**Product brief: ladder-climbing snake robot**

**Who needs it and why**
- Plant inspection and search teams must look at places reached only by fixed ladders and narrow openings.
- They need a snake robot, a long many-jointed body that climbs a ladder by itself and shows the operator what is up there.

**Ladder**
- Upright steel ladder, used as it stands: round rungs 16 mm thick, 250 mm apart, between rails 600 mm apart.

**Goals**
- Climb at one rung in 10 s or better.
- Stop on the ladder for up to 10 minutes while the operator looks round.
- Slide over rungs without catching, whatever the shape of the body. No wire may be exposed to a rung.

**Size and mass, without trailing cable**
- Pass through a round opening of 65 mm.
- At most 3 m long when laid straight.
- At most 6.5 kg, so that one person can carry it.

**What it carries**
- One camera: 19 x 19 mm body, 12 mm deep, with a lens 8 mm across and 9 mm long. It takes 5 V and 0.6 W and gives composite video.
- No other payload.

**Supply and control**
- The operator's station gives 24 V and up to 600 W.
- A trailing cable is acceptable.

**Duty and environment**
- Inspections of up to one hour.
- Dry indoor plant.

**Service**
- A failed joint drive is changed with hand tools and without soldering.

**Volume and maker**
- Two robots a year.
- The maker is a small robotics workshop. This volume pays for no moulds or dies, and all assembly is by hand.

The designer's answer:

**How much body a ladder takes**

The robot must keep hold while its head reaches for the next rung. On two rungs, letting go of one leaves a single support, so I plan for three. The body passes each rung in an arc in front and a loop behind. This takes about 14 links from one rung to the next, so three rungs take 28 links. Eight more make the hook at the head and the tail.

Bends alternate between pitch and yaw. Joints with two crossing axes would need two motors in each link: 2 x 46.5 mm of motor plus a 28 mm nose at each end makes 149 mm between bends, and gears besides. Single axes 70 mm apart bend in one plane every 140 mm.

Each joint turns ±90°, which gives a mean radius of 140 / 1.57 = 89 mm. At ±60° it would be 134 mm, and a U-turn would be 323 mm wide over the body, more than a rung pitch.

**One bought drive, 36 times**

Two robots a year justify no gearbox of our own. I take a stock 24 V bus servo, 28.5 x 46.5 x 34 mm, with a 353.5:1 metal spur train and an absolute encoder on its output. It gives 3.3 N m at stall and 186°/s unloaded. I rate it at a fifth of stall, 0.66 N m.

The servo sets the link length. A 28 mm nose radius, 1.25 mm of clearance, a 2 mm web, a 3.5 mm block and the 35.25 mm from the servo's far end to its shaft make 70 mm.

- **Speed.** One rung in 10 s moves the shape 980 mm along the body, or 98 mm/s. In the sharpest reversal a joint goes from 57° one way to 58° the other while the shape moves two links: 115° in 1.43 s, or 80° per second on average. At rated torque the servo still turns at about 0.8 x 186 = 149°/s.
- **Torque.** A 160 g link weighs 1.57 N. Held out level, n links ask for 1.57 x 0.07 x n² / 2 N m. Three links take 0.49 N m, within the rating; seven take 2.7 N m, within the peak. The body must therefore lie on its rungs and cannot be held out from one link. On three rungs I estimate 0.75 to 1.2 N m at the worst joint, still to be tested. That is above the rating.

**A metal spine inside a plastic skin**

Joint loads run through metal: servo case, milled 6061 block and a U bracket bent from 2 mm 5052 sheet. The bracket holds the horn on one side and an idler on the other. The next servo turns on a crossed axis, and its 3.3 N m reaches the fork as a couple of 3300 / 38.4 = 86 N on each arm. One arm alone would put all of that on the output bearing.

Five countersunk M2 screws on an 8 mm radius carry the drive torque, 3300 / (5 x 8) = 83 N each on average. Their cones leave no play. Four extra screws tie the web down close to the bends, because a free 24 x 2 mm strip would take this torque as twist, at 3 x 3300 / (24 x 2²) = 103 MPa.

**Closing the hollow that a rung would find**

A link that can fold to 90° needs a hollow behind the nose of the link ahead, and a 16 mm rung drops into it. Rubber bellows would close it, but they drag on rungs and tear. I use combs instead. Six 2.4 mm teeth on each side fill the hollow and sink into 3 mm slots in the link ahead when the joint folds.

The teeth rise at 19°. At a straight joint a 16 mm rung lying in the hollow touches them about 1.8 mm behind their tips, so it rides up the slope.

Combs and small covers are printed in ABS. It stands more heat than PLA, which matters beside a motor that draws 24 x 0.7 = 17 W when stalled. The shells and the tail's cheeks are printed in polycarbonate, which stands as much heat and makes their hoods stronger. Each shell is split along the spine and printed on its parting face, which keeps support marks off the rubbing faces. The skin is 2 mm thick, 1.6 mm at the hoods' ends. Only small crush ribs touch the servo, so print scatter doesn't decide the fit.

**Power from the floor**

An hour at rated torque takes about 6 A x 24 V = 144 Wh. That is about 0.6 kg of cells. The links have no room for them beside their servos, so they would need links of their own, as dead weight for the joints. A 6 mm tether from the tail wins.

With every motor stalled the chain draws 36 x 0.7 = 25 A, while the servos' plugs bear 3 A. Two 20 AWG cores for each pole therefore run from the tail up to the fourth link. In every fourth link a 3 A fuse feeds four servos, 2.8 A at most. Keyed couplings there divide the harness into sections.

In the tail, two aluminium jaws squeeze the tether's jacket from 6 to 5.4 mm, so a pull goes to the metal and not to the solder.

**Up to nine wires across a joint that folds**

The servo's shaft is not hollow, and loose loops outside would catch. The cores run as one 3.5 mm bundle along the servo's back, in a duct 8 mm wide, then over the idler under a domed hood on the next link. The bracket's idler arm stops 2.4 mm behind the axis, so it never sweeps the bundle.

A rubber sleeve grips each end, with 63.7 mm free between them (62.3 mm at the tail). I estimate the tightest bend at 12.7 mm radius, at one end of travel. I want 3.5 diameters, 12.25 mm, so the margin is too small for an estimate to settle. The sleeves must be set in a jig, and the bend measured on a sample joint.

**Building and mending it**

Each servo gets its plugs, clip, idler and block. The comb is laid round the block, the bracket is screwed on, and the fork slides over the horn and idler ahead. The lead is then laid over the idler and pressed into the comb, and two shells close round it with two screws. No wire in a joint is threaded through a hole.

To change a servo, open the shells of its link and the next, pull two plugs, lift the lead out of its grips, and unscrew both forks and the web.

**Check against the brief**

- **Ladder, 16 mm rungs at 250 mm:** to be tested. The body is long enough for three rungs and a reaching head. The shape's width must still be worked out against the rails, 600 mm apart.
- **One rung in 10 s:** to be tested. The average joint speed fits at rated torque, but peaks will be higher, and at the reach's estimated 1.9 N m a servo manages only 79° per second. The gait must keep speed and load apart.
- **Ten-minute stop:** not met by the estimate, and still to be tested. The estimated holding torque exceeds the continuous rating, so some shapes may allow only short rests. A resting shape that asks no joint for more than 0.66 N m must be worked out. The model below still lacks it, and must not be released without it.
- **No catching, wires covered:** the wires in the body are covered, though the tether's jacket can rub on a rung, and is of tough polyurethane because rubber would chafe through sooner; sliding is to be tested, above all on worn or sharp rungs.
- **65 mm opening:** met, 56 mm.
- **3 m:** met. 90 + 35 x 70 + 70 = 2,610 mm, over the tether's rubber bush.
- **6.5 kg:** not shown yet. 36 x 0.16 + 0.2 = 6.0 kg, of which polycarbonate in place of ABS takes 0.18 kg. The wires inside add an estimated 0.2 kg at most, which makes 6.2 kg. That leaves 0.3 kg, too little on estimates, so a finished link must be weighed with its wires before release.
- **Camera:** met. Its 19 x 19 x 12 mm body sits in a cradle in the head, fed by its own isolated converter at 5 V x 0.12 A = 0.6 W.
- **24 V, 600 W:** met in use, about 144 W at rated torque. All motors stalled would ask for 605 W, and a 15 A slow fuse at the supply ends that.
- **One-hour duty:** supply met; motor heat to be tested, once rms torque is worked out within 0.66 N m at every joint.
- **Dry indoor plant:** met for dry air. There are no seals, so fine dust gets in, and the buyer must still be asked how dusty his plant is.
- **Drive change with hand tools:** met, with no soldering.
- **Two a year, no moulds or dies:** met. Our plastic pieces are printed, the metal ones milled or bent, and the circuit boards etched.

What stays open, and what I accept:
- The joints have no brakes, so a power cut can drop the robot. The normal stop on a ladder holds the pose under power. Joints that lock without power must be added, or the buyer asked whether a fall onto fenced-off ground will do. No answer is in yet.
- There is no eye for a safety line. Nobody is up there to hang a line, and it would foul the head on its way behind the rungs, so the operator's manual must have the ladder's foot fenced off for every climb.
- The free rim of a hood at a bent joint would be good for an estimated 48 N in ABS, less than the robot's 61 N at 6.2 kg. The lead leaves no room to thicken the rim, so the hoods are of polycarbonate, which prints about half as strong again: 1.5 x 48 = 72 N. That is little to spare, so the robot must not hang from one rim until a sample rim has borne the whole robot with a margin.
- A limp joint folds until the link ahead meets the comb.
- The life of the lead is unproven. One joint should be cycled with its harness before the rest are built.

design.py (build123d, millimetres) builds the pieces and their assembly, and ends with product, the parts list, where each made piece names the folder of its shop programs. Its other words: bodies: what moves as one, the first standing still; joins: how the copies of a body hold; joints: a tree, each at 0 in the pose drawn; cables: drawn only; order: each copy with the way it comes from, and how far; show: about six seconds of the product at work; stands: false if it is held, hung or bolted down; mounted: what a wall, door or bench holds; slack: loose by nature, but captive; prop: only held or worked on; yearly: how many are made in a year; spec: the ratings, loads, sizes and flows of such a product; drives: what moves each axis; tools: tool points with their payload. Part 1 of 2:

FILE: design.py
"""Ladder-climbing snake robot: 36 servo joints, pitch and yaw in turn, in smooth comb shells."""

import math
from functools import cache

from build123d import *


# Each link has its own frame: X runs along the spine toward the tail, the front joint
# turns about Y at the origin, and the rear joint turns about Z at X = LINK.
JOINTS = 36
LINK = 70
BODY_R = 28
SWING = 90
WALL = 2
GAP = 0.5  # between links that turn on each other
PLAY = 0.2  # round what a printed piece holds
SEAT_PLAY = 0.3  # between a shell's upright faces and what it closes over
FLOOR_PLAY = 0.6  # at a seat's floor, which is printed on supports

ANGLES = [
    34, 83, 7, -30, -40, 62, 40, -29, -54, -1, -23, 40,
    83, 28, -83, -26, 62, -66, -38, 73, 29, -30, -57, 29,
    -58, 47, -8, -82, 31, 83, -9, -50, -81, 60, 40, -35,
]
SEAT_LINK, SEAT_RUNG = 18, 5
SEAT_TURN = (154, -22, 64)
SEAT_ON_RUNG, SEAT_ON_LINK = -152, 47

# Dynamixel XH430-V350-R with horn HN12-N101 and idler HN12-I101
SERVO_L, SERVO_W, SERVO_H = 46.5, 28.5, 34
VOLTS, STALL_AMPS, STALL_TORQUE, FREE_SPEED = 24, 0.7, 3.3, 186
SERVO_NOSE = 11.25
SERVO_CORNER = 1.5
SERVO_END = LINK + SERVO_NOSE - SERVO_L
END_HOLES, END_DEPTH = (16, 12), 4
SIDE_HOLES, SIDE_DEPTH, SIDE_MIDDLE = (24, 12), 3, -16
HORN_D, HORN_T, HORN_SPAN = 20.5, 3.4, 38
HORN_CIRCLE, HORN_HOLES = 16, 8
HUB_D, HUB_H = 8, 2
JOURNAL_D, JOURNAL_L, JOURNAL_PLAY = 11, 5, 0.05
IDLER_PLAY = 0.2  # on its cap's moulded journal, which swells in damp air
PLUG_L, PLUG_W, PLUG_H, PLUG_PITCH = 12, 3.8, 6.5, 2.5  # JST EHR-4
PLUG_X, PLUG_Y = 42.5, 8.5
KEY_L, KEY_H, PLUG_PLAY = 6, 0.6, 0.1

# Screws and their holes. All screws have a nylon locking patch, as liquid thread lock cracks ABS and polycarbonate
M2, M2_CLEAR, M2_HEAD, M2_SINK, M2_PITCH = 2, 2.4, 4.4, 4.5, 0.4
M25, M25_CLEAR, M25_HEAD = 2.5, 2.9, 5.2
M25_PITCH, M25_DRILL, RUN_OUT = 0.45, 2.05, 1.5
INSERT_D, INSERT_L = 3, 4

# U bracket
SHEET, BEND_R = 2, 2.5
BRACKET_W = 24
FORK_PLAY = 0.4  # over horn and idler; the idler slides out along its journal to meet its arm
ARM_FACES = (HORN_SPAN / 2 + SHEET, HORN_SPAN / 2 + FORK_PLAY + SHEET)  # horn's side, idler's side
WEB_FRONT = 29.25
WEB_BACK = WEB_FRONT + SHEET
ARM_SCREWS = ((-90, -45, 0, 45, 90), (-45, 0, 45))
ARM_SLOT = HUB_D + 2 * PLAY
ARM_END, ARM_CORNER = 2.4, 2  # the idler's arm ends short of the axis, so that it never sweeps the lead's way
LEAD_IN, PRONG_BEVEL, END_BEVEL = 1, 0.8, 0.5
PRONG_TIP = LEAD_IN + math.sqrt((BRACKET_W / 2 - LEAD_IN) ** 2 - (ARM_SLOT / 2 + LEAD_IN) ** 2)
CORNER_HOLES = (26, 15)  # beside the bends, where the horn's torque enters the web

# Adapter block
BLOCK_L, BLOCK_W, BLOCK_CORNER = 33, 20, 3.5
BLOCK_T = SERVO_END - WEB_BACK
LIP_H = 3
PILOT_D, PILOT_H, PILOT_BORE = 8, 1.5, 5
RELIEF_D, RELIEF_SPAN = 7, 19
WAIST_W, WAIST_R = 11, 5
EDGE = 0.3

# Tongue, cheek and combs
TONGUE_W = 37.2
CHEEK_W = 28
CHEEK_FACE = max(ARM_FACES) + SEAT_PLAY
SHOULDER = LINK - CHEEK_W / 2 - GAP
SHOULDER_RAMP, SHOULDER_DROP = 4, 1.5
TEETH, TOOTH_PITCH, TOOTH_W, SLOT_W = 6, 5.4, 2.4, 3
TOOTH_TIP, TOOTH_RAMP, TOOTH_DROP = 16.5, 11, 3.8  # the teeth rise from the nose at 19 degrees
RAMP_END = TOOTH_TIP + TOOTH_RAMP
TOOTH_POINT, TOOTH_LEAD, HEEL = 2, 0.5, 1.2  # lead-ins on the flanks and at the heel
SLOT_START, SLOT_END = 2, 29.3  # from the joint's axis
SLOT_SHIFT, SLOT_FLOOR = 1, 16  # the floor is a ball set back from the nose's, and runs out into it at 6 degrees
SLOT_WALL = 1.6
COMB_W = 32.6
COMB_HAUNCH, COMB_FLOAT = 30, 0.2
COMB_FRONT = WEB_BACK + COMB_FLOAT
COMB_WALL, COMB_POCKET_W, COMB_POCKET_R = 1.6, 22, 2
CHANNEL_W = 18
MOUTH_X, MOUTH_WALL = 3.5, 1.6  # the cheek's round end is a hood over the lead
LEDGE_X, LEDGE_W = LINK - BRACKET_W / 2 - SEAT_PLAY, 16  # under the hood's rim, clear of the bracket's swing
BOSS_D, BOSS_X, BOSS_Z, BOSS_SEAT = 7.8, 51.6, 24.6, 5
RECESS_LIP, RECESS_LIP_W, WINDOW_RIM = 5, 3.4, 22  # lands in place of feather edges

# Seat of a half shell. Only its crush ribs touch the servo, and two dowels register the halves.
RIB_D, RIB_LEAD, RIB_START, RIB_X = 1.4, 1.5, 6, 79.5
CRUSH = 0.05
FLARE, FLARE_ANGLE, BEVEL = 0.4, 20, 0.8  # lead-ins at the seat's mouth, and on bosses and stops
STOP_T, STOP_H, STOP_Y, STOP_Z = 2.5, 4, 9, 12.4
NOSE_STOP_X, NOSE_STOP_T = LINK + SERVO_NOSE + SEAT_PLAY, 5.4
FENCE_RIB_Z = 13.5
RIM_RIB_Y = (1, 9)  # from and to, behind each rim of the comb
DOWEL_D, DOWEL_L, GLUE_PLAY = 2, 8, 0.1
DOWEL_X, DOWEL_Z = NOSE_STOP_X + NOSE_STOP_T / 2, 15.4
DOWEL_BOSS = DOWEL_L / 2 + GAP + WALL

# The lead's guide on the comb, and its grips. Angles count round the spine from the idler's cheek toward the servo's back.
LEAD_D = 3.5  # over its braid
GROOVE_X, GROOVE_R, GROOVE_W = COMB_FRONT + GAP, 20.8, LEAD_D + 2 * SEAT_PLAY
RIM_X = 30.5  # under the comb's rim the groove is deeper
GUIDE_X, GUIDE_R = GROOVE_X + GROOVE_W / 2, 23
FENCE_X, FENCE_R, FENCE_GAP = RAMP_END + SEAT_PLAY, BODY_R - WALL - SEAT_PLAY, 22
FENCE_FILLET = 2
JAW_END, JAW_ARCH, JAW_ANGLE = 39, SLOT_END + SLOT_WALL + BEVEL, 24
GRIP_X, GRIP_ANGLE, GRIP_HEADING = 36, 30, 54  # aslant, so that the turn into the groove ends behind the grip, where the cores stand still
SLEEVE_D, SLEEVE_L, SLEEVE_SEAT, SEAT_END = 5.5, 5, 4.9, 1.2
TIE_T, TIE_W, TIE_H = 0.6, 1.8, 3.8
TIE_X, TIE_Y = LINK - JAW_ARCH, GROOVE_R + TIE_T + TIE_H / 2
TIE_SHIFT, TAP_ANGLE = 2.9, 25  # under the tie the cores step aside for the fuse, and the minus tap lies in the nook between them
CLIP_X, CLIP_Z, CLIP_RISE, CLIP_W = 41.5, -20.4, 8, 9
TOE_L, TOE_H, TOE_GAP, EAR_D, EAR_SPAN = 4.4, 2.4, 5.8, 2, 12  # the clip's toes reach into the shells' bosses, and hook there by their ears
DUCT_W, DUCT_Z, DUCT_BEND = 8, 19.5, 4 * LEAD_D

# Head
DOME_X = 8
CAMERA_W, CAMERA_L, CAMERA_X = 19, 12, -10
LENS_D, LENS_L = 8, 9
BOARD_T = 1.6
HEAD_BOARD_D = 44

# Tail
PLATE_T = 6
PLATE_BACK = SERVO_END + PLATE_T
CHEEK_SCREW_X, CHEEK_SCREW_Z, CHEEK_SEAT = 37.5, 9, 3
CHEEK_THREAD, WEB_THREAD, CORNER_THREAD, CORNER_DEPTH = 6, 7.5, 3.8, 4.6
REGISTER_R, REGISTER_H, REGISTER_GAP = 25.6, 1.5, 42
TAIL_GRIP_R, BED_D = 23.3, 10
BED_Y = TAIL_GRIP_R + (BED_D - SLEEVE_SEAT) / 2
POST_Z = 9
POST_AF, POST_L, POST_STUD = 4, 10, 6
PAD_D, PAD_H = 6, 2
TAIL_BOARD_D = 40
TAIL_BOARD_X = PLATE_BACK + PAD_H
CLAMP_W, CLAMP_T, CLAMP_EAR, CLAMP_CORNER = 18, 5, 4, 1
CLAMP_BORE, CLAMP_SCREW_Y, CLAMP_LUG = 5.4, 6.3, 7  # the bore squeezes the tether's jacket by a tenth
CLAMP_X = TAIL_BOARD_X + BOARD_T + POST_L
BUSH_D, BUSH_TIP_D, BUSH_L = 9, 7, 9
FLANGE_D, FLANGE_T, BUSH_SQUEEZE = 11, 1.5, 0.3
CAP_BLEND, CAP_END = 16, 2.5
TAIL_TIP = CLAMP_X + CLAMP_T + CAP_END

# Tether and its connector pair
TETHER_D, TETHER_DROP = 6, 270
FLOOR_BEND = 150
BOOT_D, BOOT_L = 10, 60
SADDLE_W, SADDLE_T, SADDLE_L = 24, 12, 6
SADDLE_SCREWS, SADDLE_HEAD_D, SADDLE_HEAD_H = 17, 4.5, 1.5
GRIP_D, GRIP_L = 20, 27
RING_D, RING_L, RING_RIBS = 24, 18, 3
SPIGOT_D, SPIGOT_L = 18, 10

# Cores of the lead: high-flex grade, of 0.05 mm strands in 0.1 mm of ETFE; supply 20 AWG, bus 24 and 28 AWG, and a hinge-grade coax.
# Each has a diameter, a colour, and a place across and outward in the round bundle.
LONG_CORES = {
    "plus 1": (1.15, "red plastic", (-1.05, 0)),
    "plus 2": (1.15, "red plastic", (-0.4, -0.95)),
    "minus 1": (1.15, "black plastic", (0.15, 0.25)),
    "minus 2": (1.15, "black plastic", (0.7, -0.75)),
    "video": (0.8, "white plastic", (1.2, 0.05)),
}
BUS_CORES = {  # in the order of the plug's pins
    "ground": (0.8, "black plastic", (-0.8, 0.95)),
    "24 V": (0.8, "red plastic", (-0.05, 1.2)),
    "data A": (0.6, "yellow plastic", (0.65, 1.15)),
    "data B": (0.6, "blue plastic", (1.1, 0.75)),
}
TAP_CORES = {  # 22 AWG, beside the bundle
    "minus tap": (1.1, "black plastic", (-0.1, 2.15)),
    "plus tap": (1.1, "red plastic", (-1.2, 1.8)),
}
CORES = LONG_CORES | BUS_CORES | TAP_CORES
SUPPLY_CORES, DATA_CORES = list(LONG_CORES)[:4], list(BUS_CORES)[2:]
BUNDLE_D, LAYER = 3.25, 1.4
LAY_TURNS = 3  # of the cores round each other, right-handed, from grip to grip
WIRE_R = 25  # of a core that lies on the shell's wall
WIRE_BEND, LEAD_BEND, TAIL_BEND = 6, 3.7, 5.6
CORNER_X, CORNER_ANGLE, CORNER_LEAN, CORNER_R = 37.4, 52, 32, 23.9  # where the bundle passes the servo's corner, leaning back toward the groove
BAY_TURN, HEAD_TURN = 120, 45  # into the bay clip's sleeve: from the groove or the plug, and from the head board
BYPASS_ANGLE = 102  # where a fed link's bus goes on past the bay
# The lie of the lead's 63.7 mm between its grips, at five angles of the joint: its offset and heading in the duct, and at the idler's rim;
# x, z and heading over the axis; angle and heading in the cheek, in the bow, and in the turn after it.
LEAD_LIE = {
    -SWING: (0.6, 15, 2.3, 10, 2.7, -0.5, 36, 8, -3, 7, 2, 12, 25),
    -SWING // 2: (0.5, 6, 1.1, 2, 2, 0.6, 13, 2, 2, 3, 12, 10, 33),
    0: (0.1, -1, -0.3, -2, 2.3, 0, 2, 2, 7, 6, 15, 12, 28),
    SWING // 2: (-0.4, -1, -0.2, 4, 3.5, -1.2, -22, -2, -2, 0, 17, 10, 35),
    SWING: (-0.4, -4, -0.9, 2, 5.3, 0.3, -35, -7, -7, -5, 21, 6, 43),
}
TAIL_LIE = (0.5, 6, 1, 4, 1.4, -0.6, 18, 5, 0, 4, -8, 1, -8)  # of the last joint's 62.3 mm, which end along the spine
IDLER_X, IDLER_Z, IDLER_CLIMB, AXIS_Y, AXIS_CLIMB = 58.2, -20.7, 17, -23.3, 7
CHEEK_X, BOW_X, TURN_X, BOW_R = 12, 20.5, 28, 23.8
# Single cores between the bundle and their ends. Midway each has an x, an angle, a lean toward the tail and a radius; then its heading at the pin.
TO_CUPS = {
    "plus 1": (42.6, 47, 30, 24.1), "plus 2": (42, 51, 25, 23.7), "plus tap": (39.9, 39, 25, 25),
    "minus 1": (39.6, 50, 5, 23.6), "minus 2": (38.4, 53, -5, 23.5), "minus tap": (38.7, 40, 10, 25.2), "video": (35.5, 51, -60, 24.1),
}
TO_PINS = {
    "ground": (38.5, 50, 5, 25.2, 90), "24 V": (39.6, 49, 15, 25.3, 80), "data A": (40.7, 50, 20, 25, 70),
    "data B": (42.1, 50, 30, 25.2, 65), "minus tap": (40, 40, 40, 25.1, 115), "plus tap": (42.6, 47, 5, 24.9, 100),
}
TO_FAR_PINS = {"ground": (34.7, 83, 35, 21.8, -55), "24 V": (33.2, 77, 25, 21.5, -10), "data A": (33.2, 74, 45, 25, 15), "data B": (33.2, 72, 45, 23.5, 40)}
FROM_PINS = {"data A": (38.5, 112, -80, 24.1), "data B": (40.3, 114, -90, 24.9)}
# The long cores come in sections. They are plugged together in every fourth link, which is fed there through a fuse.
FED_TOGETHER = 4
FED_LINKS = range(FED_TOGETHER - 1, JOINTS, FED_TOGETHER)
XT_W, XT_H, XT_L, XT_PITCH, XT_KEY = 10.2, 5.2, 15, 5, 1.5  # Amass XT30U, mated
CUP_D, CUP_L = 3, 2.7
XT_X, XT_Z = 41.35, SERVO_H / 2 + XT_H / 2
KEEPER_WALL = 1.2
MMCX = (3.6, 22)  # diameter and length, mated; it lies in the comb's groove, behind the keeper
MMCX_AT = ((RIM_X + SERVO_END) / 2, 0, (SERVO_H + MMCX[0]) / 2)
FUSE = (2.8, 7)
FUSE_AT = (GROOVE_X + GROOVE_W - FUSE[0] / 2, TIE_Y + (TIE_H - FUSE[0]) / 2, 0)

# Sockets and solder points on the boards
HEAD_SOCKETS = {"bus": (3, -14.5), "video": (-10, -13.5), "camera": (-16, 0)}
SOCKET_H = {"bus": 8, "video": 4.5, "camera": 4.5}
TAIL_POINTS = {"plus": (-10, -3), "minus": (-10, 2.5), "video": (-10, 7), "data A": (-10, 10), "data B": (-10, 12)}
TETHER_POINTS = {"plus": (11, -3), "minus": (11, 2.5), "video": (12, 7), "data A": (8, 9), "data B": (8, 11)}
SUPPLY_HOLE = 2.2

# Ladder
RUNG_PITCH, RUNG_D, RAIL_SPAN, RAIL_D = 250, 16, 600, 34
RUNGS, RAIL_H = 7, 1900
RAIL_WALL = 2.3

LOW = (Align.CENTER, Align.CENTER, Align.MIN)
HIGH = (Align.CENTER, Align.CENTER, Align.MAX)
ONWARD = (Align.MIN, Align.CENTER, Align.CENTER)
BACKWARD = (Align.MAX, Align.CENTER, Align.CENTER)
PARTING = Plane(origin=(0, 0, 0), x_dir=(1, 0, 0), z_dir=(0, 1, 0))
LENGTHWISE = Plane(origin=(0, 0, 0), x_dir=(0, 0, 1), z_dir=(1, 0, 0)).location
SIDES = (1, -1)
FAR = 4 * BODY_R


def across(x):
    """The plane across the spine at x; its own x and y are the link's Y and Z."""
    return Plane.YZ.offset(x)


def four(spacing):
    return [(u * spacing[0] / 2, v * spacing[1] / 2) for u in SIDES for v in SIDES]


def end_holes():
    return four(END_HOLES)


def corner_holes():
    return four(CORNER_HOLES)


def relief_holes():
    return [(side * RELIEF_SPAN / 2, 0) for side in SIDES]


def on_horn(angle):
    return (HORN_CIRCLE / 2 * math.cos(math.radians(angle)), HORN_CIRCLE / 2 * math.sin(math.radians(angle)))


# ---------------------------------------------------------------- spine


def arm_plane(arm):
    """The outer face of the horn's arm (0) or of the idler's (1)."""
    return Plane(origin=(0, SIDES[arm] * ARM_FACES[arm], 0), x_dir=(1, 0, 0), z_dir=(0, SIDES[arm], 0))


def make_bracket():
    """U bracket. The long arm's open slot slides over the horn's hub. Countersunk screws centre it on the horn,
    and their cones carry the torque without play. The short arm leaves the front half of the idler to the lead."""
    horn_face, idler_face = ARM_FACES
    middle, width = (horn_face - idler_face) / 2, horn_face + idler_face
    with BuildPart() as bracket:
        with BuildSketch() as section:
            with Locations((WEB_BACK, middle)):
                Rectangle(WEB_BACK + BRACKET_W / 2, width, align=(Align.MAX, Align.CENTER))
            with Locations((WEB_FRONT, middle)):
                Rectangle(FAR, width - 2 * SHEET, align=(Align.MAX, Align.CENTER), mode=Mode.SUBTRACT)
            fillet(section.vertices().group_by(Axis.X)[1], BEND_R)
            fillet(section.vertices().group_by(Axis.X)[-1], BEND_R + SHEET)
        extrude(amount=BRACKET_W / 2, both=True)
        with BuildPart(mode=Mode.INTERSECT):
            for side, outline in zip(SIDES, (horn_arm, idler_arm)):
                with BuildSketch(PARTING):
                    add(outline(WEB_BACK + SHEET))
                extrude(amount=side * BODY_R)
        # the edge that the lead passes over is broken
        chamfer(bracket.faces().sort_by(Axis.Y)[0].edges().filter_by_position(Axis.X, 0, ARM_SLOT), END_BEVEL)
        # bevels inside the prongs lead the fork over horn and idler
        with BuildSketch():
            with Locations((-PRONG_TIP, horn_face - SHEET), (ARM_END, SHEET - idler_face)):
                RegularPolygon(PRONG_BEVEL, 4)
        extrude(amount=BRACKET_W, both=True, mode=Mode.SUBTRACT)
        for arm, angles in enumerate(ARM_SCREWS):
            with Locations(arm_plane(arm)), Locations(*[on_horn(a) for a in angles]):
                CounterSinkHole(M2_CLEAR / 2, M2_SINK / 2, SHEET, 90)
        with BuildSketch(across(WEB_FRONT)):
            Circle((PILOT_D + PLAY) / 2)
            with Locations(*end_holes(), *corner_holes()):
                Circle(M25_CLEAR / 2)
        extrude(amount=SHEET, mode=Mode.SUBTRACT)
    return bracket.part


def horn_arm(length):
    """The bracket's long arm, from its round end to the given length past the axis."""
    with BuildSketch(mode=Mode.PRIVATE) as arm:
        Circle(BRACKET_W / 2)
        Rectangle(length, BRACKET_W, align=(Align.MIN, Align.CENTER))
        with Locations((-BRACKET_W / 2, 0)):
            SlotCenterToCenter(BRACKET_W, ARM_SLOT, mode=Mode.SUBTRACT)
        fillet(arm.vertices().group_by(Axis.X)[0], LEAD_IN)
    return arm.sketch_local


def idler_arm(length):
    """The short arm. A notch keeps its end clear of the idler's cap."""
    with BuildSketch(mode=Mode.PRIVATE) as arm:
        with Locations((ARM_END, 0)):
            Rectangle(length - ARM_END, BRACKET_W, align=(Align.MIN, Align.CENTER))
        Circle(ARM_SLOT / 2, mode=Mode.SUBTRACT)
        fillet(arm.vertices().group_by(Axis.X)[0].sort_by(Axis.Y)[1:3], ARM_CORNER)
    return arm.sketch_local


def make_adapter_block():
    """Its pilot centres the bracket's web, and its lips clock the servo a quarter turn on."""
    with BuildPart() as block:
        with BuildSketch():
            RectangleRounded(BLOCK_L, BLOCK_W, BLOCK_CORNER)
        extrude(amount=BLOCK_T + LIP_H)
        with Locations((0, 0, BLOCK_T)):
            Box(SERVO_W + PLAY, BLOCK_W, LIP_H, align=LOW, mode=Mode.SUBTRACT)
        chamfer(block.edges().group_by(Axis.Z)[-1].filter_by(Axis.Y).sort_by(Axis.X)[1:3], EDGE)
        Cylinder(PILOT_D / 2, PILOT_H, align=HIGH)
        chamfer(block.edges().sort_by(Axis.Z)[0], EDGE)
        with Locations(*end_holes()):
            Hole(M25_CLEAR / 2)
        with Locations((0, 0, BLOCK_T)), Locations(*corner_holes()):
            Hole(M25 / 2, BLOCK_T)
        # lightened between the screws
        Hole(PILOT_BORE / 2)
        with Locations(*relief_holes()):
            Hole(RELIEF_D / 2)
        with GridLocations(0, WAIST_W + 2 * WAIST_R, 1, 2):
            Hole(WAIST_R)
    return block.part


# ---------------------------------------------------------------- skin


def ramp(top, length, drop):
    """The ring that is cut away to let the body fall from its full size at top, by drop over length."""
    with BuildPart(mode=Mode.PRIVATE) as ring:
        with BuildSketch():
            low, high = (top + 2 * length, BODY_R - 2 * drop), (top - length, BODY_R + drop)
            Polygon(*[low, high, (low[0], high[1])][::-1 if length > 0 else 1], align=None)
        revolve(axis=Axis.X)
    return ring.part.rotate(Axis.X, 180)


def on_wall(x, angle, heading, radius=GUIDE_R):
    """A place of the lead inside the shells: its Z runs along the lead and its Y outward. Heading 0 is toward the tail, 90 round the spine."""
    return Rot(angle, 0, 0) * Pos(x, -radius, 0) * Rot(0, heading, 0) * LENGTHWISE


def under_servo(x, y, z, heading, rise=0):
    """The same at the servo's back."""
    return Pos(x, y, z) * Rot(0, 0, heading) * Rot(0, -rise, 0) * Rot(90, 0, 0) * LENGTHWISE


def comb_grip(side):
    return on_wall(GRIP_X, side * GRIP_ANGLE, side * GRIP_HEADING)


BAY_GRIP = under_servo(CLIP_X, 0, CLIP_Z, 0, CLIP_RISE)
TAIL_GRIP = on_wall(SERVO_END + PLATE_T / 2, 0, 0, TAIL_GRIP_R)


def make_tail_comb():
    """Two rows of teeth on a frame round the adapter block. The frame is thinner than the block, so that
    the screws clamp metal only, and the comb floats until its pointed teeth have found their slots."""
    flank, tip = TOOTH_W / 2, TOOTH_W / 2 - TOOTH_LEAD
    half_tooth = [(TOOTH_TIP, tip), (TOOTH_TIP + TOOTH_POINT, flank), (SERVO_END, flank)]
    web_edge = BRACKET_W / 2 + PLAY
    heel_r = math.sqrt((BODY_R + GAP) ** 2 - web_edge ** 2) + HEEL
    with BuildPart() as comb:
        with BuildSketch(across(TOOTH_TIP)):
            Circle(BODY_R)
        extrude(amount=SERVO_END - TOOTH_TIP)
        add(ramp(RAMP_END, -TOOTH_RAMP, TOOTH_DROP), mode=Mode.SUBTRACT)
        Box(FAR, COMB_W, FAR, mode=Mode.INTERSECT)
        # gaps between the teeth, down to what the link ahead sweeps
        with BuildSketch():
            Circle(BODY_R + GAP)
            with GridLocations(0, TOOTH_PITCH, 1, TEETH):
                Polygon(*[(x, -y) for x, y in half_tooth], *reversed(half_tooth), align=None, mode=Mode.SUBTRACT)
        extrude(amount=FAR, both=True, mode=Mode.SUBTRACT)
        # the teeth's undersides follow the nose, and lift away from it at their heels
        Sphere(BODY_R + GAP, rotation=(0, 0, 180), mode=Mode.SUBTRACT)
        for half in (0, 180):
            with Locations(Rot(half, 0, 180) * Pos(0, 0, web_edge)):
                Cone(heel_r, heel_r - 4 * HEEL, 4 * HEEL, align=LOW, mode=Mode.SUBTRACT)
        # side bars that join the two rows, haunched round the bracket's bends
        with BuildSketch(across(COMB_HAUNCH)):
            Circle(GROOVE_R)
        extrude(amount=SERVO_END - COMB_HAUNCH)
        add(spine_room(), mode=Mode.SUBTRACT)
    return comb.part


def spine_room():
    """A comb's channel for the bracket's web, and its window for the block."""
    with BuildPart(mode=Mode.PRIVATE) as room:
        with BuildSketch():
            with Locations((COMB_FRONT, 0)):
                RectangleRounded(FAR, 2 * CHEEK_FACE, BEND_R + SHEET, align=(Align.MAX, Align.CENTER))
        extrude(amount=BRACKET_W / 2 + PLAY, both=True)
        with BuildSketch(across(COMB_FRONT)):
            RectangleRounded(BLOCK_L + 2 * PLAY, BLOCK_W + 2 * PLAY, BLOCK_CORNER + PLAY)
        extrude(amount=BLOCK_T)
    return room.part


def make_comb():
    """The tail's comb with the lead's guide added: a groove round the body, between fences in front and jaws behind.
    The wires are laid in it, and gripped in its slanted blocks, before the shells go on. The fences also stop the shells toward the tail."""
    spread = BODY_R * math.tan(math.radians(JAW_ANGLE))
    with BuildPart(mode=Mode.PRIVATE) as fences:
        with BuildSketch(across(FENCE_X)):
            Circle(FENCE_R)
        extrude(amount=SERVO_END - FENCE_X)
        chamfer(fences.edges().sort_by(Axis.X)[0], BEVEL)
        # the lead's way in between them; they run into the side bars with a fillet
        with BuildSketch(across(FENCE_X)) as gap:
            Rectangle(FAR, FENCE_GAP)
            Circle(GROOVE_R, mode=Mode.SUBTRACT)
            fillet(gap.vertices().sort_by_distance((0, 0, 0))[:4], FENCE_FILLET)
            Rectangle(FAR, FENCE_GAP - 4 * FENCE_FILLET)
        extrude(amount=SERVO_END - FENCE_X, mode=Mode.SUBTRACT)
        Cylinder(BODY_R + GAP, FAR, mode=Mode.SUBTRACT)
    with BuildPart(mode=Mode.PRIVATE) as jaws:
        with BuildSketch(across(GUIDE_X)):
            with PolarLocations(0, 2):
                Polygon((0, 0), (BODY_R, -spread), (BODY_R, spread), align=None)
            Circle(FENCE_R, mode=Mode.INTERSECT)
            Rectangle(BLOCK_L + 2 * PLAY, FAR, mode=Mode.SUBTRACT)
        extrude(amount=JAW_END - GUIDE_X)
        with Locations((LINK, 0, 0)):
            Cylinder(JAW_ARCH, FAR, rotation=(90, 0, 0), mode=Mode.SUBTRACT)
        # an eye and a notch for a tie
        with BuildSketch(across(GROOVE_X)):
            with GridLocations(2 * TIE_Y, 0, 2, 1):
                Rectangle(TIE_H + 4 * TIE_T, TIE_W + 2 * SEAT_PLAY)
                Rectangle(TIE_H, FAR, mode=Mode.SUBTRACT)
        extrude(amount=FAR, mode=Mode.SUBTRACT)
    # a block in each quarter stands aslant across the groove, clear of the adapter block, the servo and the shell
    seats = [Rot(half, 0, 0) * comb_grip(side) for half in (0, 180) for side in SIDES]
    with BuildPart(mode=Mode.PRIVATE) as blocks:
        with Locations(*seats):
            Box(SLEEVE_SEAT + 2 * WALL, SLEEVE_SEAT + 2 * COMB_WALL, SLEEVE_L + 2 * (PLAY + SEAT_END))
        Cylinder(FENCE_R, FAR, rotation=(0, 90, 0), mode=Mode.INTERSECT)
        Box(FAR, BLOCK_L + 2 * PLAY, BLOCK_W + 2 * PLAY, mode=Mode.SUBTRACT)
        Box(FAR, SERVO_W + 2 * FLOOR_PLAY, FAR, mode=Mode.SUBTRACT)
        with Locations((LINK, 0, 0)):
            Cylinder(JAW_ARCH, FAR, rotation=(90, 0, 0), mode=Mode.SUBTRACT)
    teeth = make_tail_comb()
    with BuildPart() as comb:
        add([teeth, fences.part, jaws.part])
        with BuildSketch(across(GROOVE_X)):
            Circle(BODY_R - WALL)
            with BuildSketch(mode=Mode.SUBTRACT):
                Circle(GROOVE_R)
                Rectangle(FAR, SERVO_H, mode=Mode.INTERSECT)
        extrude(amount=GROOVE_W, mode=Mode.SUBTRACT)
        with BuildSketch(across(RIM_X)):
            Circle(BODY_R - WALL)
            Rectangle(SERVO_W, FAR, mode=Mode.INTERSECT)
            Rectangle(FAR, SERVO_H, mode=Mode.SUBTRACT)
        extrude(amount=GROOVE_X - RIM_X, mode=Mode.SUBTRACT)
        add(blocks.part)
        add(spine_room(), mode=Mode.SUBTRACT)
        # a pocket lightens the frame behind each row of teeth
        with BuildSketch(across(BODY_R + GAP + COMB_WALL)):
            RectangleRounded(COMB_POCKET_W, SERVO_H - 2 * COMB_WALL, COMB_POCKET_R)
        extrude(amount=BODY_R, mode=Mode.SUBTRACT)
        # a seat for a rubber sleeve in each block; the narrower walls of a slot are its lips and its ends
        with Locations(*seats):
            Cylinder(SLEEVE_SEAT / 2, SLEEVE_L + 2 * PLAY, rotation=(0, 0, 90), mode=Mode.SUBTRACT)
        with BuildSketch(*[Plane(seat) for seat in seats]):
            with Locations((0, SLEEVE_D / 2)):
                SlotCenterToCenter(SLEEVE_D, GROOVE_W, rotation=90)
        extrude(amount=SLEEVE_L, both=True, mode=Mode.SUBTRACT)
    return comb.part


def clip_foot(play=0):
    """Plan of the bay clip's toes and ears, or with play, of their room in the shells."""
    with BuildSketch(mode=Mode.PRIVATE) as foot:
        with Locations((BOSS_X - BOSS_D / 2 - SEAT_PLAY, 0)):
            Rectangle(TOE_L + play, CLIP_W + 2 * play, align=(Align.MIN, Align.CENTER))
            with Locations((TOE_L - EAR_D / 2, 0)):
                SlotOverall(EAR_SPAN + 2 * play, EAR_D + 2 * play, rotation=90)
    return foot.sketch_local


def make_bay_clip():
    """Lies on the servo's back between the plugs, grips the lead's sleeve and aims the lead into the shells' duct.
    The shells shut it in, and hold it by its ears"""
    front, back = SERVO_END, BOSS_X - BOSS_D / 2 - SEAT_PLAY
    with BuildPart() as clip:
        with BuildSketch(across(front)):
            with Locations((0, -SERVO_H / 2)):
                Rectangle(CLIP_W, BODY_R, align=(Align.CENTER, Align.MAX))
            Circle(FENCE_R, mode=Mode.INTERSECT)
        extrude(amount=back - front)
        with BuildSketch(Plane.XY.offset(-SERVO_H / 2)):
            add(clip_foot())
        extrude(amount=-TOE_H)
        with Locations(BAY_GRIP):
            Cylinder(SLEEVE_SEAT / 2, SLEEVE_L + 2 * PLAY, rotation=(0, 0, 90), mode=Mode.SUBTRACT)
            with Locations((0, 0, -SLEEVE_L / 2 - PLAY - SEAT_END)):
                Box(FAR, FAR, FAR, align=HIGH, mode=Mode.SUBTRACT)
        with BuildSketch(Plane(BAY_GRIP)):
            with Locations((0, BODY_R / 2)):
                SlotCenterToCenter(BODY_R, LEAD_D + 2 * PLAY, rotation=90)
        extrude(amount=BODY_R, both=True, mode=Mode.SUBTRACT)
        with Locations((back, 0, 0)):
            Box(FAR, TOE_GAP, FAR, align=ONWARD, mode=Mode.SUBTRACT)
        chamfer(clip.edges().filter_by(Axis.X).group_by(Axis.Z)[0], BEVEL)
    return clip.part


def capsule(start, end, radius):
    """A round bar along the spine from start, with a ball about end."""
    with BuildPart(mode=Mode.PRIVATE) as bar:
        with BuildSketch():
            with BuildLine():
                Polyline((end, radius), (start, radius), (start, 0), (end + math.copysign(radius, end - start), 0))
                RadiusArc((end, radius), (end + math.copysign(radius, end - start), 0), math.copysign(radius, end - start))
            make_face()
        revolve(axis=Axis.X)
    return bar.part.rotate(Axis.X, 180)


def cheek_plan(length):
    with BuildSketch(mode=Mode.PRIVATE) as plan:
        Circle(CHEEK_W / 2)
        Rectangle(length, CHEEK_W, align=(Align.MIN, Align.CENTER))
    return plan.sketch_local


def cheek_block(length):
    """What a cheek may fill. Its round end is domed by the body's ball about the joint."""
    with BuildPart(mode=Mode.PRIVATE) as block:
        with BuildSketch(PARTING.offset(CHEEK_FACE)):
            add(cheek_plan(length))
        extrude(amount=BODY_R + GAP - CHEEK_FACE)
    return block.part


def cheek_hollow(length, width):
    """The wires' channel from the axis, vaulted like the cheek over it. Its mouth is open all round the cheek's end,
    so that the lead comes in under the rim at any angle of the joint."""
    with BuildPart(mode=Mode.PRIVATE) as mouth:
        Sphere(BODY_R - MOUTH_WALL, rotation=(0, 0, -90))
        split(bisect_by=PARTING.offset(CHEEK_FACE - PLAY))
        # the channel's walls stay, where they bear on the bracket's arm
        with Locations((MOUTH_X, 0, 0)):
            Box(FAR, FAR, BRACKET_W, align=ONWARD, mode=Mode.SUBTRACT)
    with BuildPart(mode=Mode.PRIVATE) as hollow:
        with BuildSketch(PARTING.offset(CHEEK_FACE - PLAY)):
            Rectangle(length, width, align=(Align.MIN, Align.CENTER))
        extrude(amount=BODY_R)
        add(capsule(LINK, 0, BODY_R - WALL), mode=Mode.INTERSECT)
        add(mouth.part)
    return hollow.part


def servo_seat():
    """What the room inside a shell leaves standing: the solid zone behind the slots."""
    with BuildPart(mode=Mode.PRIVATE) as block:
        with BuildSketch(PARTING):
            with Locations((LINK, 0)):
                Circle(SLOT_END + SLOT_WALL)
                Rectangle(FAR, SERVO_H + 2 * SEAT_PLAY, mode=Mode.INTERSECT)
        extrude(amount=FAR, both=True)
    return block.part


def pocket(start, length, width, height):
    """The room in a half shell for a box that begins at start, with a flared mouth."""
    with BuildPart(mode=Mode.PRIVATE) as room:
        with Locations((start + length / 2, 0, 0)):
            Box(length + 2 * SEAT_PLAY, width + 2 * FLOOR_PLAY, height + 2 * SEAT_PLAY)
        with BuildSketch(PARTING):
            with Locations((start + length / 2, 0)):
                Rectangle(length + 2 * (SEAT_PLAY + FLARE), height + 2 * (SEAT_PLAY + FLARE))
        extrude(amount=WALL, taper=FLARE_ANGLE)
    return room.part


def crush_rib(start, end, presses):
    """A half-round rib that bears on the line from start to end, and rises from its wall at start."""
    line = Vector(end) - Vector(start)
    with BuildPart(mode=Mode.PRIVATE) as rib:
        with Locations(Plane(origin=Vector(start) - Vector(presses) * (RIB_D / 2 - CRUSH), x_dir=-Vector(presses), z_dir=line)):
            Cone(RIB_D / 2 - FLARE, RIB_D / 2, RIB_LEAD, align=LOW)
            with Locations((0, 0, RIB_LEAD)):
                Cylinder(RIB_D / 2, line.length - RIB_LEAD, align=LOW)
    return rib.part


def servo_ribs():
    """Four on the walls, two on the nose's stops, and two on the floor, in line with the screws that crush them."""
    flank, nose, ribs = SERVO_W / 2, LINK + SERVO_NOSE, []
    for side in SIDES:
        face = side * SERVO_H / 2
        ribs += [crush_rib((x, RIB_START, face), (x, flank - WALL, face), (0, 0, -side)) for x in (BOSS_X, RIB_X)]
        ribs.append(crush_rib((nose, RIB_START, side * DOWEL_Z), (nose, flank, side * DOWEL_Z), (-1, 0, 0)))
        ribs.append(crush_rib((BOSS_X, flank, side * STOP_Z), (BOSS_X, flank, face + side * GAP), (0, -1, 0)))
    return ribs


def ducts():
    """The lead's way along the servo's back, half in each shell: it dips under the screw and rises to the idler's rim.
    The clip's foot lies in its near end. The horn's side has an empty twin, so that both halves are alike"""
    with BuildPart(mode=Mode.PRIVATE) as duct:
        with BuildSketch(Plane.XZ):
            with Locations((BOSS_X - BOSS_D / 2, SERVO_H / 2)):
                Rectangle(2 * BOSS_D, GROOVE_W + WALL, align=(Align.MIN, Align.MIN))
            with Locations((BOSS_X, DUCT_Z + DUCT_BEND)):
                Circle(DUCT_BEND - GROOVE_W / 2, mode=Mode.SUBTRACT)
        extrude(amount=DUCT_W / 2, both=True)
        with BuildSketch(Plane.XY.offset(SERVO_H / 2)):
            add(clip_foot(SEAT_PLAY))
        extrude(amount=TOE_H + SEAT_PLAY)
    return [duct.part, duct.part.rotate(Axis.X, 180)]


@cache
def tongue_cuts():
    """All that is cut from the rear of a shell: shoulders, slots, the seat of the servo, and the lead's duct."""
    floor_r, height = math.hypot(BODY_R, SLOT_START + SLOT_SHIFT), SERVO_H + 2 * SEAT_PLAY
    # a rung presses the next link's hood onto a ledge on either side of the duct, and not onto the lead
    with BuildPart(mode=Mode.PRIVATE) as ledges:
        with Locations((LINK, 0, 0)):
            Sphere(BODY_R - WALL)
        with Locations((LEDGE_X, 0, 0)):
            Box(FAR, LEDGE_W, FAR, align=BACKWARD, mode=Mode.INTERSECT)
    with BuildPart(mode=Mode.PRIVATE) as shoulders:
        with Locations((SHOULDER, 0, 0)):
            Box(FAR, FAR, FAR, align=ONWARD)
        add(ramp(SHOULDER - SHOULDER_RAMP, SHOULDER_RAMP, SHOULDER_DROP))
        Box(2 * (LINK + FAR), FAR, TONGUE_W, mode=Mode.SUBTRACT)
        add(ledges.part, mode=Mode.SUBTRACT)
    with BuildPart(mode=Mode.PRIVATE) as slots:
        with BuildSketch(PARTING.offset(SLOT_FLOOR)):
            with Locations((LINK - SLOT_START / 2, 0)):
                with GridLocations(0, TOOTH_PITCH, 1, TEETH):
                    Rectangle(FAR, SLOT_W, align=(Align.MAX, Align.CENTER))
            with Locations((LINK, 0)):
                Circle(SLOT_END, mode=Mode.INTERSECT)
        extrude(amount=BODY_R)
        with Locations((LINK + SLOT_SHIFT, 0, 0)):
            Sphere(floor_r, rotation=(0, 0, -90), mode=Mode.SUBTRACT)
    with BuildPart(mode=Mode.PRIVATE) as seat:
        with Locations((LINK + SLOT_SHIFT, 0, 0)):
            Sphere(floor_r - SLOT_WALL, rotation=(0, 0, -90))
        with Locations((LINK, 0, 0)):
            Sphere(BODY_R - WALL, rotation=(0, 0, -90), mode=Mode.INTERSECT)
            Box(FAR, FAR, height, mode=Mode.INTERSECT)
            Cylinder(HORN_D / 2 + GAP, TONGUE_W + GAP)
        # two ribs behind the servo's nose stop the shell toward the head, and end in bosses for the dowels
        with Locations(*[(NOSE_STOP_X, 0, side * (STOP_Z + BODY_R / 2)) for side in SIDES]):
            Box(WALL, FAR, BODY_R, align=ONWARD, mode=Mode.SUBTRACT)
            Box(NOSE_STOP_T, 2 * DOWEL_BOSS, BODY_R, align=ONWARD, mode=Mode.SUBTRACT)
    return [shoulders.part, slots.part, seat.part, pocket(SERVO_END, SERVO_L, SERVO_W, SERVO_H), dowel_holes(), *ducts()]


def dowel_holes():
    """Each half has one dowel set in epoxy, as a press fit would craze the polycarbonate, and takes the other half's with a push."""
    with BuildPart(mode=Mode.PRIVATE) as holes:
        for side, d in zip(SIDES, (DOWEL_D + PLAY, DOWEL_D + GLUE_PLAY)):
            with Locations(PARTING.shift_origin((DOWEL_X, 0, side * DOWEL_Z))):
                Cylinder(d / 2, DOWEL_L / 2 + GAP, align=LOW)
                Cone(d / 2 + EDGE, d / 2, EDGE, align=LOW)
    return holes.part


def bosses(*places):
    """Screw bosses that stand on the parting face, a pair at each place along the spine."""
    with BuildPart(mode=Mode.PRIVATE) as posts:
        with BuildSketch(PARTING):
            with Locations(*[(x, side * (SERVO_H / 2 + SEAT_PLAY + BOSS_D)) for x in places for side in SIDES]):
                Rectangle(BOSS_D, 2 * BOSS_D)
        extrude(amount=BODY_R)
        chamfer(posts.edges().filter_by(Axis.Z).group_by(Axis.Y)[0].group_by(Axis.X)[-2], BEVEL)
    return posts.part

def boss_holes(*places):
    """A sunk screw on one side and a heat-set insert on the other, so that both halves are alike."""
    with BuildPart(mode=Mode.PRIVATE) as holes:
        with Locations(*[PARTING.shift_origin((x, 0, BOSS_Z)) for x in places]):
            Cylinder(M2_CLEAR / 2, BODY_R, align=LOW)
            with Locations((0, 0, BOSS_SEAT)):
                Cylinder(M2_HEAD / 2, BODY_R, align=LOW)
        with Locations(*[(x, RECESS_LIP, BOSS_Z) for x in places]):
            Box(RECESS_LIP_W, BODY_R, BODY_R, align=(Align.CENTER, Align.MIN, Align.MIN))
        with Locations(*[PARTING.shift_origin((x, 0, -BOSS_Z)) for x in places]):
            Cylinder(INSERT_D / 2, INSERT_L + RUN_OUT, align=LOW)
    return holes.part


def make_link_shell():
    """Half of a link's skin: a domed cheek in front, half of the slotted tongue behind.
    All its hollows open toward the parting face, so it drops straight over the wires."""
    with BuildPart(mode=Mode.PRIVATE) as swept:
        with BuildSketch():
            Circle(BODY_R + GAP)
            Rectangle(FAR, FAR, align=(Align.MAX, Align.CENTER))
        extrude(amount=FAR, both=True)
        # beside the cheek the body rises with the teeth
        add(ramp(RAMP_END, -TOOTH_RAMP, TOOTH_DROP))
        add(cheek_block(LINK), mode=Mode.SUBTRACT)
    with BuildPart(mode=Mode.PRIVATE) as room:
        with BuildSketch(across(RAMP_END)):
            Circle(BODY_R - WALL)
        extrude(amount=BOSS_X - RAMP_END)
        add([servo_seat(), bosses(BOSS_X)], mode=Mode.SUBTRACT)
    with BuildPart() as shell:
        add([capsule(LINK / 2, 0, BODY_R), capsule(LINK / 2, LINK, BODY_R)])
        split(bisect_by=PARTING)
        # window for the comb, and the way for the bracket's arm with its lead-in
        with BuildSketch(across(SERVO_END + SEAT_PLAY)):
            Rectangle(COMB_W + 2 * GAP, FAR)
            Rectangle(2 * CHEEK_FACE, BRACKET_W + 2 * SEAT_PLAY)
            with GridLocations(0, 2 * WINDOW_RIM + BODY_R, 1, 2):
                Rectangle(FAR, BODY_R)
            with BuildSketch() as lead_in:
                Rectangle(COMB_W + 2 * (GAP + FLARE), BRACKET_W + 2 * (SEAT_PLAY + FLARE))
                chamfer(lead_in.vertices(), FLARE)
        extrude(amount=-FAR, mode=Mode.SUBTRACT)
        for cut in (swept.part, room.part, *tongue_cuts(), cheek_hollow(GUIDE_X, CHANNEL_W), boss_holes(BOSS_X)):
            add(cut, mode=Mode.SUBTRACT)
        add(servo_ribs())
        for z in (FENCE_RIB_Z, -FENCE_RIB_Z):
            add(crush_rib((FENCE_X, COMB_W / 2 + GAP + FLARE, z), (FENCE_X, GUIDE_R, z), (1, 0, 0)))
        # a limp joint folds until the link ahead meets the comb's rim, so a rib backs each rim
        for side in SIDES:
            add(crush_rib(*[(SERVO_END, y, side * math.sqrt((BODY_R - WALL / 2) ** 2 - y ** 2)) for y in RIM_RIB_Y], (-1, 0, 0)))
    return shell.part


def make_head_shell():
    """Half of the head: the dome with the camera's cradle, and half of the first tongue."""
    middle = (DOME_X + LINK) / 2
    with BuildPart(mode=Mode.PRIVATE) as room:
        add(capsule(BOSS_X, DOME_X, BODY_R - WALL))
        add([servo_seat(), bosses(DOME_X, BOSS_X)], mode=Mode.SUBTRACT)
        # the camera's cradle stands out from the dome, braced by a rib
        with Locations((CAMERA_X + CAMERA_L + WALL, 0, 0)):
            Box(FAR, CAMERA_W + 2 * (FLOOR_PLAY + WALL), CAMERA_W + 2 * WALL, align=BACKWARD, mode=Mode.SUBTRACT)
            Box(FAR, FAR, WALL, align=BACKWARD, mode=Mode.SUBTRACT)
        # no wire passes the servo's sides here, so two stops on the wall take the place of the comb's fences
        with BuildSketch(*[Plane.XY.offset(side * (STOP_Z + STOP_H / 2)) for side in SIDES]) as stops:
            with Locations((SERVO_END - SEAT_PLAY, STOP_Y)):
                Rectangle(STOP_T, BODY_R, align=(Align.MAX, Align.MIN))
                chamfer(stops.vertices().group_by(Axis.Y)[0], FLARE)
                Rectangle(SERVO_L, BODY_R, align=(Align.MIN, Align.MIN))
        extrude(amount=STOP_H / 2, both=True, mode=Mode.SUBTRACT)
    with BuildPart() as shell:
        add([capsule(middle, DOME_X, BODY_R), capsule(middle, LINK, BODY_R)])
        split(bisect_by=PARTING)
        for cut in (room.part, *tongue_cuts(), boss_holes(DOME_X, BOSS_X)):
            add(cut, mode=Mode.SUBTRACT)
        # cradle, with openings for the lens and the camera's lead
        add(pocket(CAMERA_X, CAMERA_L, CAMERA_W, CAMERA_W), mode=Mode.SUBTRACT)
        with BuildSketch(across(DOME_X)):
            Circle(LENS_D / 2 + GAP)
        extrude(amount=-FAR, mode=Mode.SUBTRACT)
        add(servo_ribs())
        centre, half = CAMERA_X + CAMERA_L / 2, CAMERA_W / 2
        for side in SIDES:
            x, z = centre + side * CAMERA_L / 2, side * (STOP_Z + STOP_H / 2)
            add(crush_rib((SERVO_END, STOP_Y + GAP, z), (SERVO_END, SERVO_W / 2, z), (1, 0, 0)))
            add(crush_rib((centre, RIB_START, side * half), (centre, half, side * half), (0, 0, -side)))
            add(crush_rib((x, RIB_START, 0), (x, half, 0), (-side, 0, 0)))
            add(crush_rib((x - side * WALL, half, side * RIB_START), (x + side * GAP, half, side * RIB_START), (0, -1, 0)))
    return shell.part


def make_plug_keeper():
    """Lies over a mated supply coupling, so that its halves can't part. Its lip reaches under the comb's rim and holds
    the video coupling down, and the shells shut it in. Its origin is under the coupling's middle, on the servo's face"""
    with BuildPart() as keeper:
        with BuildSketch(across(-XT_W / 2 - KEEPER_WALL)):
            with Locations((0, -SERVO_H / 2)):
                Circle(BODY_R - WALL - PLAY)
            Rectangle(XT_L + 2 * (PLAY + KEEPER_WALL), FAR, align=(Align.CENTER, Align.MIN), mode=Mode.INTERSECT)
        extrude(amount=XT_W + 2 * KEEPER_WALL)
        with BuildSketch(across(RIM_X + PLAY - XT_X)):
            with Locations((0, MMCX[0] + PLAY)):
                Rectangle(XT_L, KEEPER_WALL, align=(Align.CENTER, Align.MIN))
        extrude(until=Until.NEXT)
        Box(XT_W + PLAY, XT_L + 2 * PLAY, XT_H + PLAY, align=LOW, mode=Mode.SUBTRACT)
        with GridLocations(XT_PITCH, 0, 2, 1):
            Box(CUP_D + 2 * PLAY, FAR, (XT_H + CUP_D) / 2 + PLAY, align=LOW, mode=Mode.SUBTRACT)
    return keeper.part


# ---------------------------------------------------------------- tail


def cheek_screws():
    return [(CHEEK_SCREW_X, side * CHEEK_SCREW_Z) for side in SIDES]


def posts():
    return [(0, side * POST_Z) for side in SIDES]


def make_tail_plate():
    """Takes the place of block and servo on the last bracket; z = 0 is the face on the web."""
    back = BLOCK_T + PLATE_T
    with BuildPart() as plate:
        with BuildSketch():
            RectangleRounded(BLOCK_L, BLOCK_W, BLOCK_CORNER)
        extrude(amount=BLOCK_T)
        Cylinder(PILOT_D / 2, PILOT_H, align=HIGH)
        chamfer(plate.edges().sort_by(Axis.Z)[0], EDGE)
        with BuildSketch(Plane.XY.offset(BLOCK_T)):
            Circle(BODY_R)
        extrude(amount=PLATE_T)
        # two lips that centre the cap, pads for the board, flats for the cheeks
        with BuildSketch(Plane.XY.offset(back)):
            Circle(REGISTER_R)
            Rectangle(FAR, REGISTER_GAP, mode=Mode.SUBTRACT)
        extrude(amount=REGISTER_H)
        with BuildSketch(Plane.XY.offset(back)):
            with Locations(*posts()):
                Circle(PAD_D / 2)
        extrude(amount=PAD_H)
        Box(2 * CHEEK_FACE, FAR, FAR, mode=Mode.INTERSECT)
        # a bed in each flat for the lead's last sleeve
        with GridLocations(2 * BED_Y, 0, 2, 1):
            Hole(BED_D / 2)
        with Locations(Rot(180, 0, 0)), Locations(*end_holes()):
            CounterBoreHole(M25_DRILL / 2, M25 / 2, WEB_THREAD)
        with Locations(Rot(180, 0, 0)), Locations(*corner_holes()):
            CounterBoreHole(M25_DRILL / 2, M25 / 2, CORNER_THREAD, CORNER_DEPTH)
        with Locations(Plane.XY.offset(back + PAD_H)), Locations(*posts()):
            CounterBoreHole(M25_DRILL / 2, M25 / 2, POST_STUD, POST_STUD + RUN_OUT)
        for side in SIDES:
            flat = Plane(origin=(side * CHEEK_FACE, 0, CHEEK_SCREW_X - WEB_BACK), x_dir=(0, 1, 0), z_dir=(side, 0, 0))
            with Locations(flat), GridLocations(2 * CHEEK_SCREW_Z, 0, 2, 1):
                CounterBoreHole(M25_DRILL / 2, M25 / 2, CHEEK_THREAD, CHEEK_THREAD + RUN_OUT)
    return plate.part


def make_tail_cheek():
    """Covers an arm of the last bracket and the lead on it. Its two screws squeeze the lead's last sleeve against the tail plate."""
    with BuildPart() as cheek:
        add(capsule(PLATE_BACK, 0, BODY_R))
        add(cheek_block(LINK), mode=Mode.INTERSECT)
        add(cheek_hollow(WEB_BACK + WALL, CHANNEL_W), mode=Mode.SUBTRACT)
        with BuildSketch(across(WEB_BACK)):
            SlotCenterToCenter(2 * TAIL_GRIP_R, SLEEVE_SEAT)
        extrude(amount=PLATE_BACK - WEB_BACK, mode=Mode.SUBTRACT)
        with BuildSketch(PARTING.offset(CHEEK_FACE)):
            with Locations(*cheek_screws()):
                Circle(M25_CLEAR / 2)
        extrude(amount=BODY_R, mode=Mode.SUBTRACT)
        with BuildSketch(PARTING.offset(CHEEK_FACE + CHEEK_SEAT)):
            with Locations(*[(x + M25_HEAD / 2, z) for x, z in cheek_screws()]):
                SlotCenterToCenter(M25_HEAD, M25_HEAD)
        extrude(amount=BODY_R, mode=Mode.SUBTRACT)
    return cheek.part


def cap_profile(inset, top):
    """Half section of the tail cap, or of its inside: a blend from the rim into a 45 degree cone."""
    blend = CAP_BLEND - inset
    with BuildSketch(Plane.XZ, mode=Mode.PRIVATE) as profile:
        with BuildLine():
            knee = CenterArc((BODY_R - CAP_BLEND, 0), blend, 0, 45) @ 1
            Polyline(knee, (knee.X + knee.Y - top, top), (0, top), (0, 0), (BODY_R - inset, 0))
        make_face()
    return profile.sketch


def make_tail_cap():
    """z = 0 is its rim. Its end holds the flange of the tether's rubber bush against the clamp."""
    height = TAIL_TIP - PLATE_BACK - PLAY
    with BuildPart() as cap:
        revolve(cap_profile(0, height), Axis.Z)
        revolve(cap_profile(WALL, height - CAP_END), Axis.Z, mode=Mode.SUBTRACT)
        Hole(BUSH_D / 2)
        with Locations((0, 0, height - CAP_END)):
            Cylinder(FLANGE_D / 2 + GAP, FLANGE_T - BUSH_SQUEEZE, align=LOW, mode=Mode.SUBTRACT)
        with Locations((0, 0, height)), Locations(*posts()):
            Hole(M25_CLEAR / 2, 2 * CAP_END)
    return cap.part


def make_cable_clamp():
    """One of two like jaws. Two screws draw them shut on the tether's jacket, against pull and twist, and each stands on a post."""
    with BuildPart() as jaw:
        with BuildSketch() as outline:
            Rectangle(CLAMP_W, CLAMP_EAR, align=(Align.CENTER, Align.MIN))
            Rectangle(CLAMP_LUG, POST_Z, align=(Align.CENTER, Align.MIN))
            fillet(outline.vertices().group_by(Axis.Y)[1].sort_by(Axis.X)[1:3], CLAMP_CORNER)
            with Locations((0, POST_Z)):
                Circle(CLAMP_LUG / 2)
                Circle(M25_CLEAR / 2, mode=Mode.SUBTRACT)
            Circle(CLAMP_BORE / 2, mode=Mode.SUBTRACT)
        extrude(amount=CLAMP_T)
        for side, d in zip(SIDES, (M2_CLEAR, M2)):
            with Locations(PARTING.offset(CLAMP_EAR).shift_origin((side * CLAMP_SCREW_Y, CLAMP_EAR, CLAMP_T / 2))):
                Hole(d / 2, CLAMP_EAR)
    return jaw.part


# ---------------------------------------------------------------- boards


def make_head_board():
    """Ends the bus and feeds the camera; its underside lies on an adapter block."""
    with BuildPart() as board:
        Cylinder(HEAD_BOARD_D / 2, BOARD_T, align=LOW)
        Hole((PILOT_D + PLAY) / 2)
        with Locations(*end_holes()):
            Hole(M25_CLEAR / 2)
    return board.part


def make_tail_board():
    """Joins the tether to the inner wires and clamps the supply."""
    with BuildPart() as board:
        Cylinder(TAIL_BOARD_D / 2, BOARD_T, align=LOW)
        with Locations(*posts()):
            Hole(M25_CLEAR / 2)
        with Locations(*[points[pole] for points in (TETHER_POINTS, TAIL_POINTS) for pole in ("plus", "minus")]):
            Hole(SUPPLY_HOLE / 2)
    return board.part


# ---------------------------------------------------------------- bought units


def side_holes():
    return [(SIDE_MIDDLE + u, v) for u, v in four(SIDE_HOLES)]


def servo_plan():
    with BuildSketch(mode=Mode.PRIVATE) as plan:
        with Locations((SERVO_NOSE - SERVO_L / 2, 0)):
            RectangleRounded(SERVO_L, SERVO_W, SERVO_CORNER)
    return plan.sketch_local


def make_servo_case():
    """The stock case, never opened: motor, 353.5:1 spur train, encoder and driver board are inside. The shaft is on Z."""
    recess = HORN_SPAN / 2 - HORN_T - PLAY
    with BuildPart() as case:
        extrude(servo_plan(), SERVO_H / 2, both=True)
        # output bearing in front
        with Locations((0, 0, recess)):
            Cylinder(HORN_D / 2 + PLAY, HORN_T, align=LOW, mode=Mode.SUBTRACT)
            Cylinder(JOURNAL_D / 2, JOURNAL_L, align=HIGH, mode=Mode.SUBTRACT)
        with Locations((0, 0, -recess)):
            Cylinder(HORN_D / 2 + PLAY, HORN_T, align=HIGH, mode=Mode.SUBTRACT)
            Cylinder((JOURNAL_D - IDLER_PLAY) / 2, HORN_T, align=HIGH)
        # two keyed sockets, JST B4B-EH
        with BuildSketch(Plane.XY.offset(-SERVO_H / 2)):
            with Locations(*[(PLUG_X - LINK, side * PLUG_Y) for side in SIDES]):
                add(plug_outline(PLUG_PLAY))
        extrude(amount=PLUG_H, mode=Mode.SUBTRACT)
        with BuildSketch(across(SERVO_END - LINK)):
            with Locations(*end_holes()):
                Circle(M25 / 2)
        extrude(amount=END_DEPTH, mode=Mode.SUBTRACT)
        for side in SIDES:
            with BuildSketch(PARTING.offset(side * SERVO_W / 2)):
                with Locations(*side_holes()):
                    Circle(M25 / 2)
            extrude(amount=-side * SIDE_DEPTH, mode=Mode.SUBTRACT)
    return case.part


def make_servo_horn():
    with BuildPart() as horn:
        with Locations((0, 0, HORN_SPAN / 2)):
            Cylinder(HORN_D / 2, HORN_T, align=HIGH)
            chamfer(horn.edges().sort_by(Axis.Z)[-1], EDGE)
            Cylinder(HUB_D / 2, HUB_H, align=LOW)
            Cylinder((JOURNAL_D - JOURNAL_PLAY) / 2, HORN_T + PLAY + JOURNAL_L, align=HIGH)
        with PolarLocations(HORN_CIRCLE / 2, HORN_HOLES):
            Hole(M2 / 2)
    return horn.part


def make_idler():
    with BuildPart() as idler:
        with Locations((0, 0, HORN_SPAN / 2)):
            Cylinder(HORN_D / 2, HORN_T, align=HIGH)
        Hole(JOURNAL_D / 2)
        chamfer(idler.edges().filter_by(GeomType.CIRCLE), EDGE)
        with PolarLocations(HORN_CIRCLE / 2, HORN_HOLES):
            Hole(M2 / 2)
    return idler.part


def plug_outline(play=0):
    with BuildSketch(mode=Mode.PRIVATE) as outline:
        Rectangle(PLUG_L + play, PLUG_W + play)
        with Locations((0, KEY_H)):
            Rectangle(KEY_L + play, PLUG_W + play)
    return outline.sketch_local


def make_bus_plug():
    with BuildPart() as plug:
        extrude(plug_outline(), PLUG_H)
    return plug.part


def make_supply_coupling():
    with BuildPart() as coupling:
        with BuildSketch(PARTING) as housing:
            Rectangle(XT_W, XT_H)
            chamfer(housing.vertices().group_by(Axis.X)[0], XT_KEY)
        extrude(amount=XT_L / 2, both=True)
        with BuildSketch(PARTING):
            with GridLocations(XT_PITCH, 0, 2, 1):
                Circle(CUP_D / 2)
        extrude(amount=XT_L / 2 + CUP_L, both=True)
    return coupling.part


def make_in_line(diameter, length):
    with BuildPart() as part:
        Cylinder(diameter / 2, length)
        chamfer(part.edges().filter_by(GeomType.CIRCLE), EDGE)
    return part.part


def make_wire_tie():
    """Laced round the cores, the fuse and the comb's jaw in a fed link. Its origin is on the back of the jaw."""
    length = TIE_X - GUIDE_X + TIE_SHIFT + BUNDLE_D / 2
    with BuildPart() as tie:
        with BuildSketch():
            with Locations((-length / 2, 0)):
                RectangleRounded(length + 2 * TIE_T, TIE_H + 2 * TIE_T, TIE_T)
                Rectangle(length, TIE_H, mode=Mode.SUBTRACT)
        extrude(amount=TIE_W / 2, both=True)
    return tie.part


def make_grip_sleeve():
    """Stretched over each end of a joint's braid, it binds the cores; drawn as it lies on them, before its seat squeezes it."""
    with BuildPart() as sleeve:
        Cylinder(SLEEVE_D / 2, SLEEVE_L)
        Hole(LEAD_D / 2)
    return sleeve.part


def make_dowel():
    """ISO 2338."""
    with BuildPart() as dowel:
        Cylinder(DOWEL_D / 2, DOWEL_L, align=LOW)
        chamfer(dowel.edges().filter_by(GeomType.CIRCLE), DOWEL_D / 10)
    return dowel.part


def make_camera():
    with BuildPart() as camera:
        Box(CAMERA_W, CAMERA_W, CAMERA_L, align=LOW)
        Cylinder(LENS_D / 2, LENS_L, align=HIGH)
    return camera.part


def make_clamp_bush():
    """Its tapered sleeve keeps the tether from kinking at the cap; z = 0 is the face on the clamp."""
    sleeve = FLANGE_T + CAP_END
    with BuildPart() as bush:
        with BuildSketch(Plane.XZ):
            Polygon((TETHER_D / 2, 0), (FLANGE_D / 2, 0), (FLANGE_D / 2, FLANGE_T), (BUSH_D / 2, FLANGE_T), (BUSH_D / 2, sleeve),
                    (BUSH_TIP_D / 2, FLANGE_T + BUSH_L), (TETHER_D / 2, FLANGE_T + BUSH_L), align=None)
        revolve(axis=Axis.Z)
    return bush.part


def make_post():
    with BuildPart() as post:
        with BuildSketch():
            RegularPolygon(POST_AF / 2, 6, major_radius=False)
        extrude(amount=POST_L)
        Cylinder(M25 / 2, POST_STUD, align=HIGH)
        with Locations((0, 0, POST_L)):
            Hole(M25 / 2, POST_STUD)
    return post.part
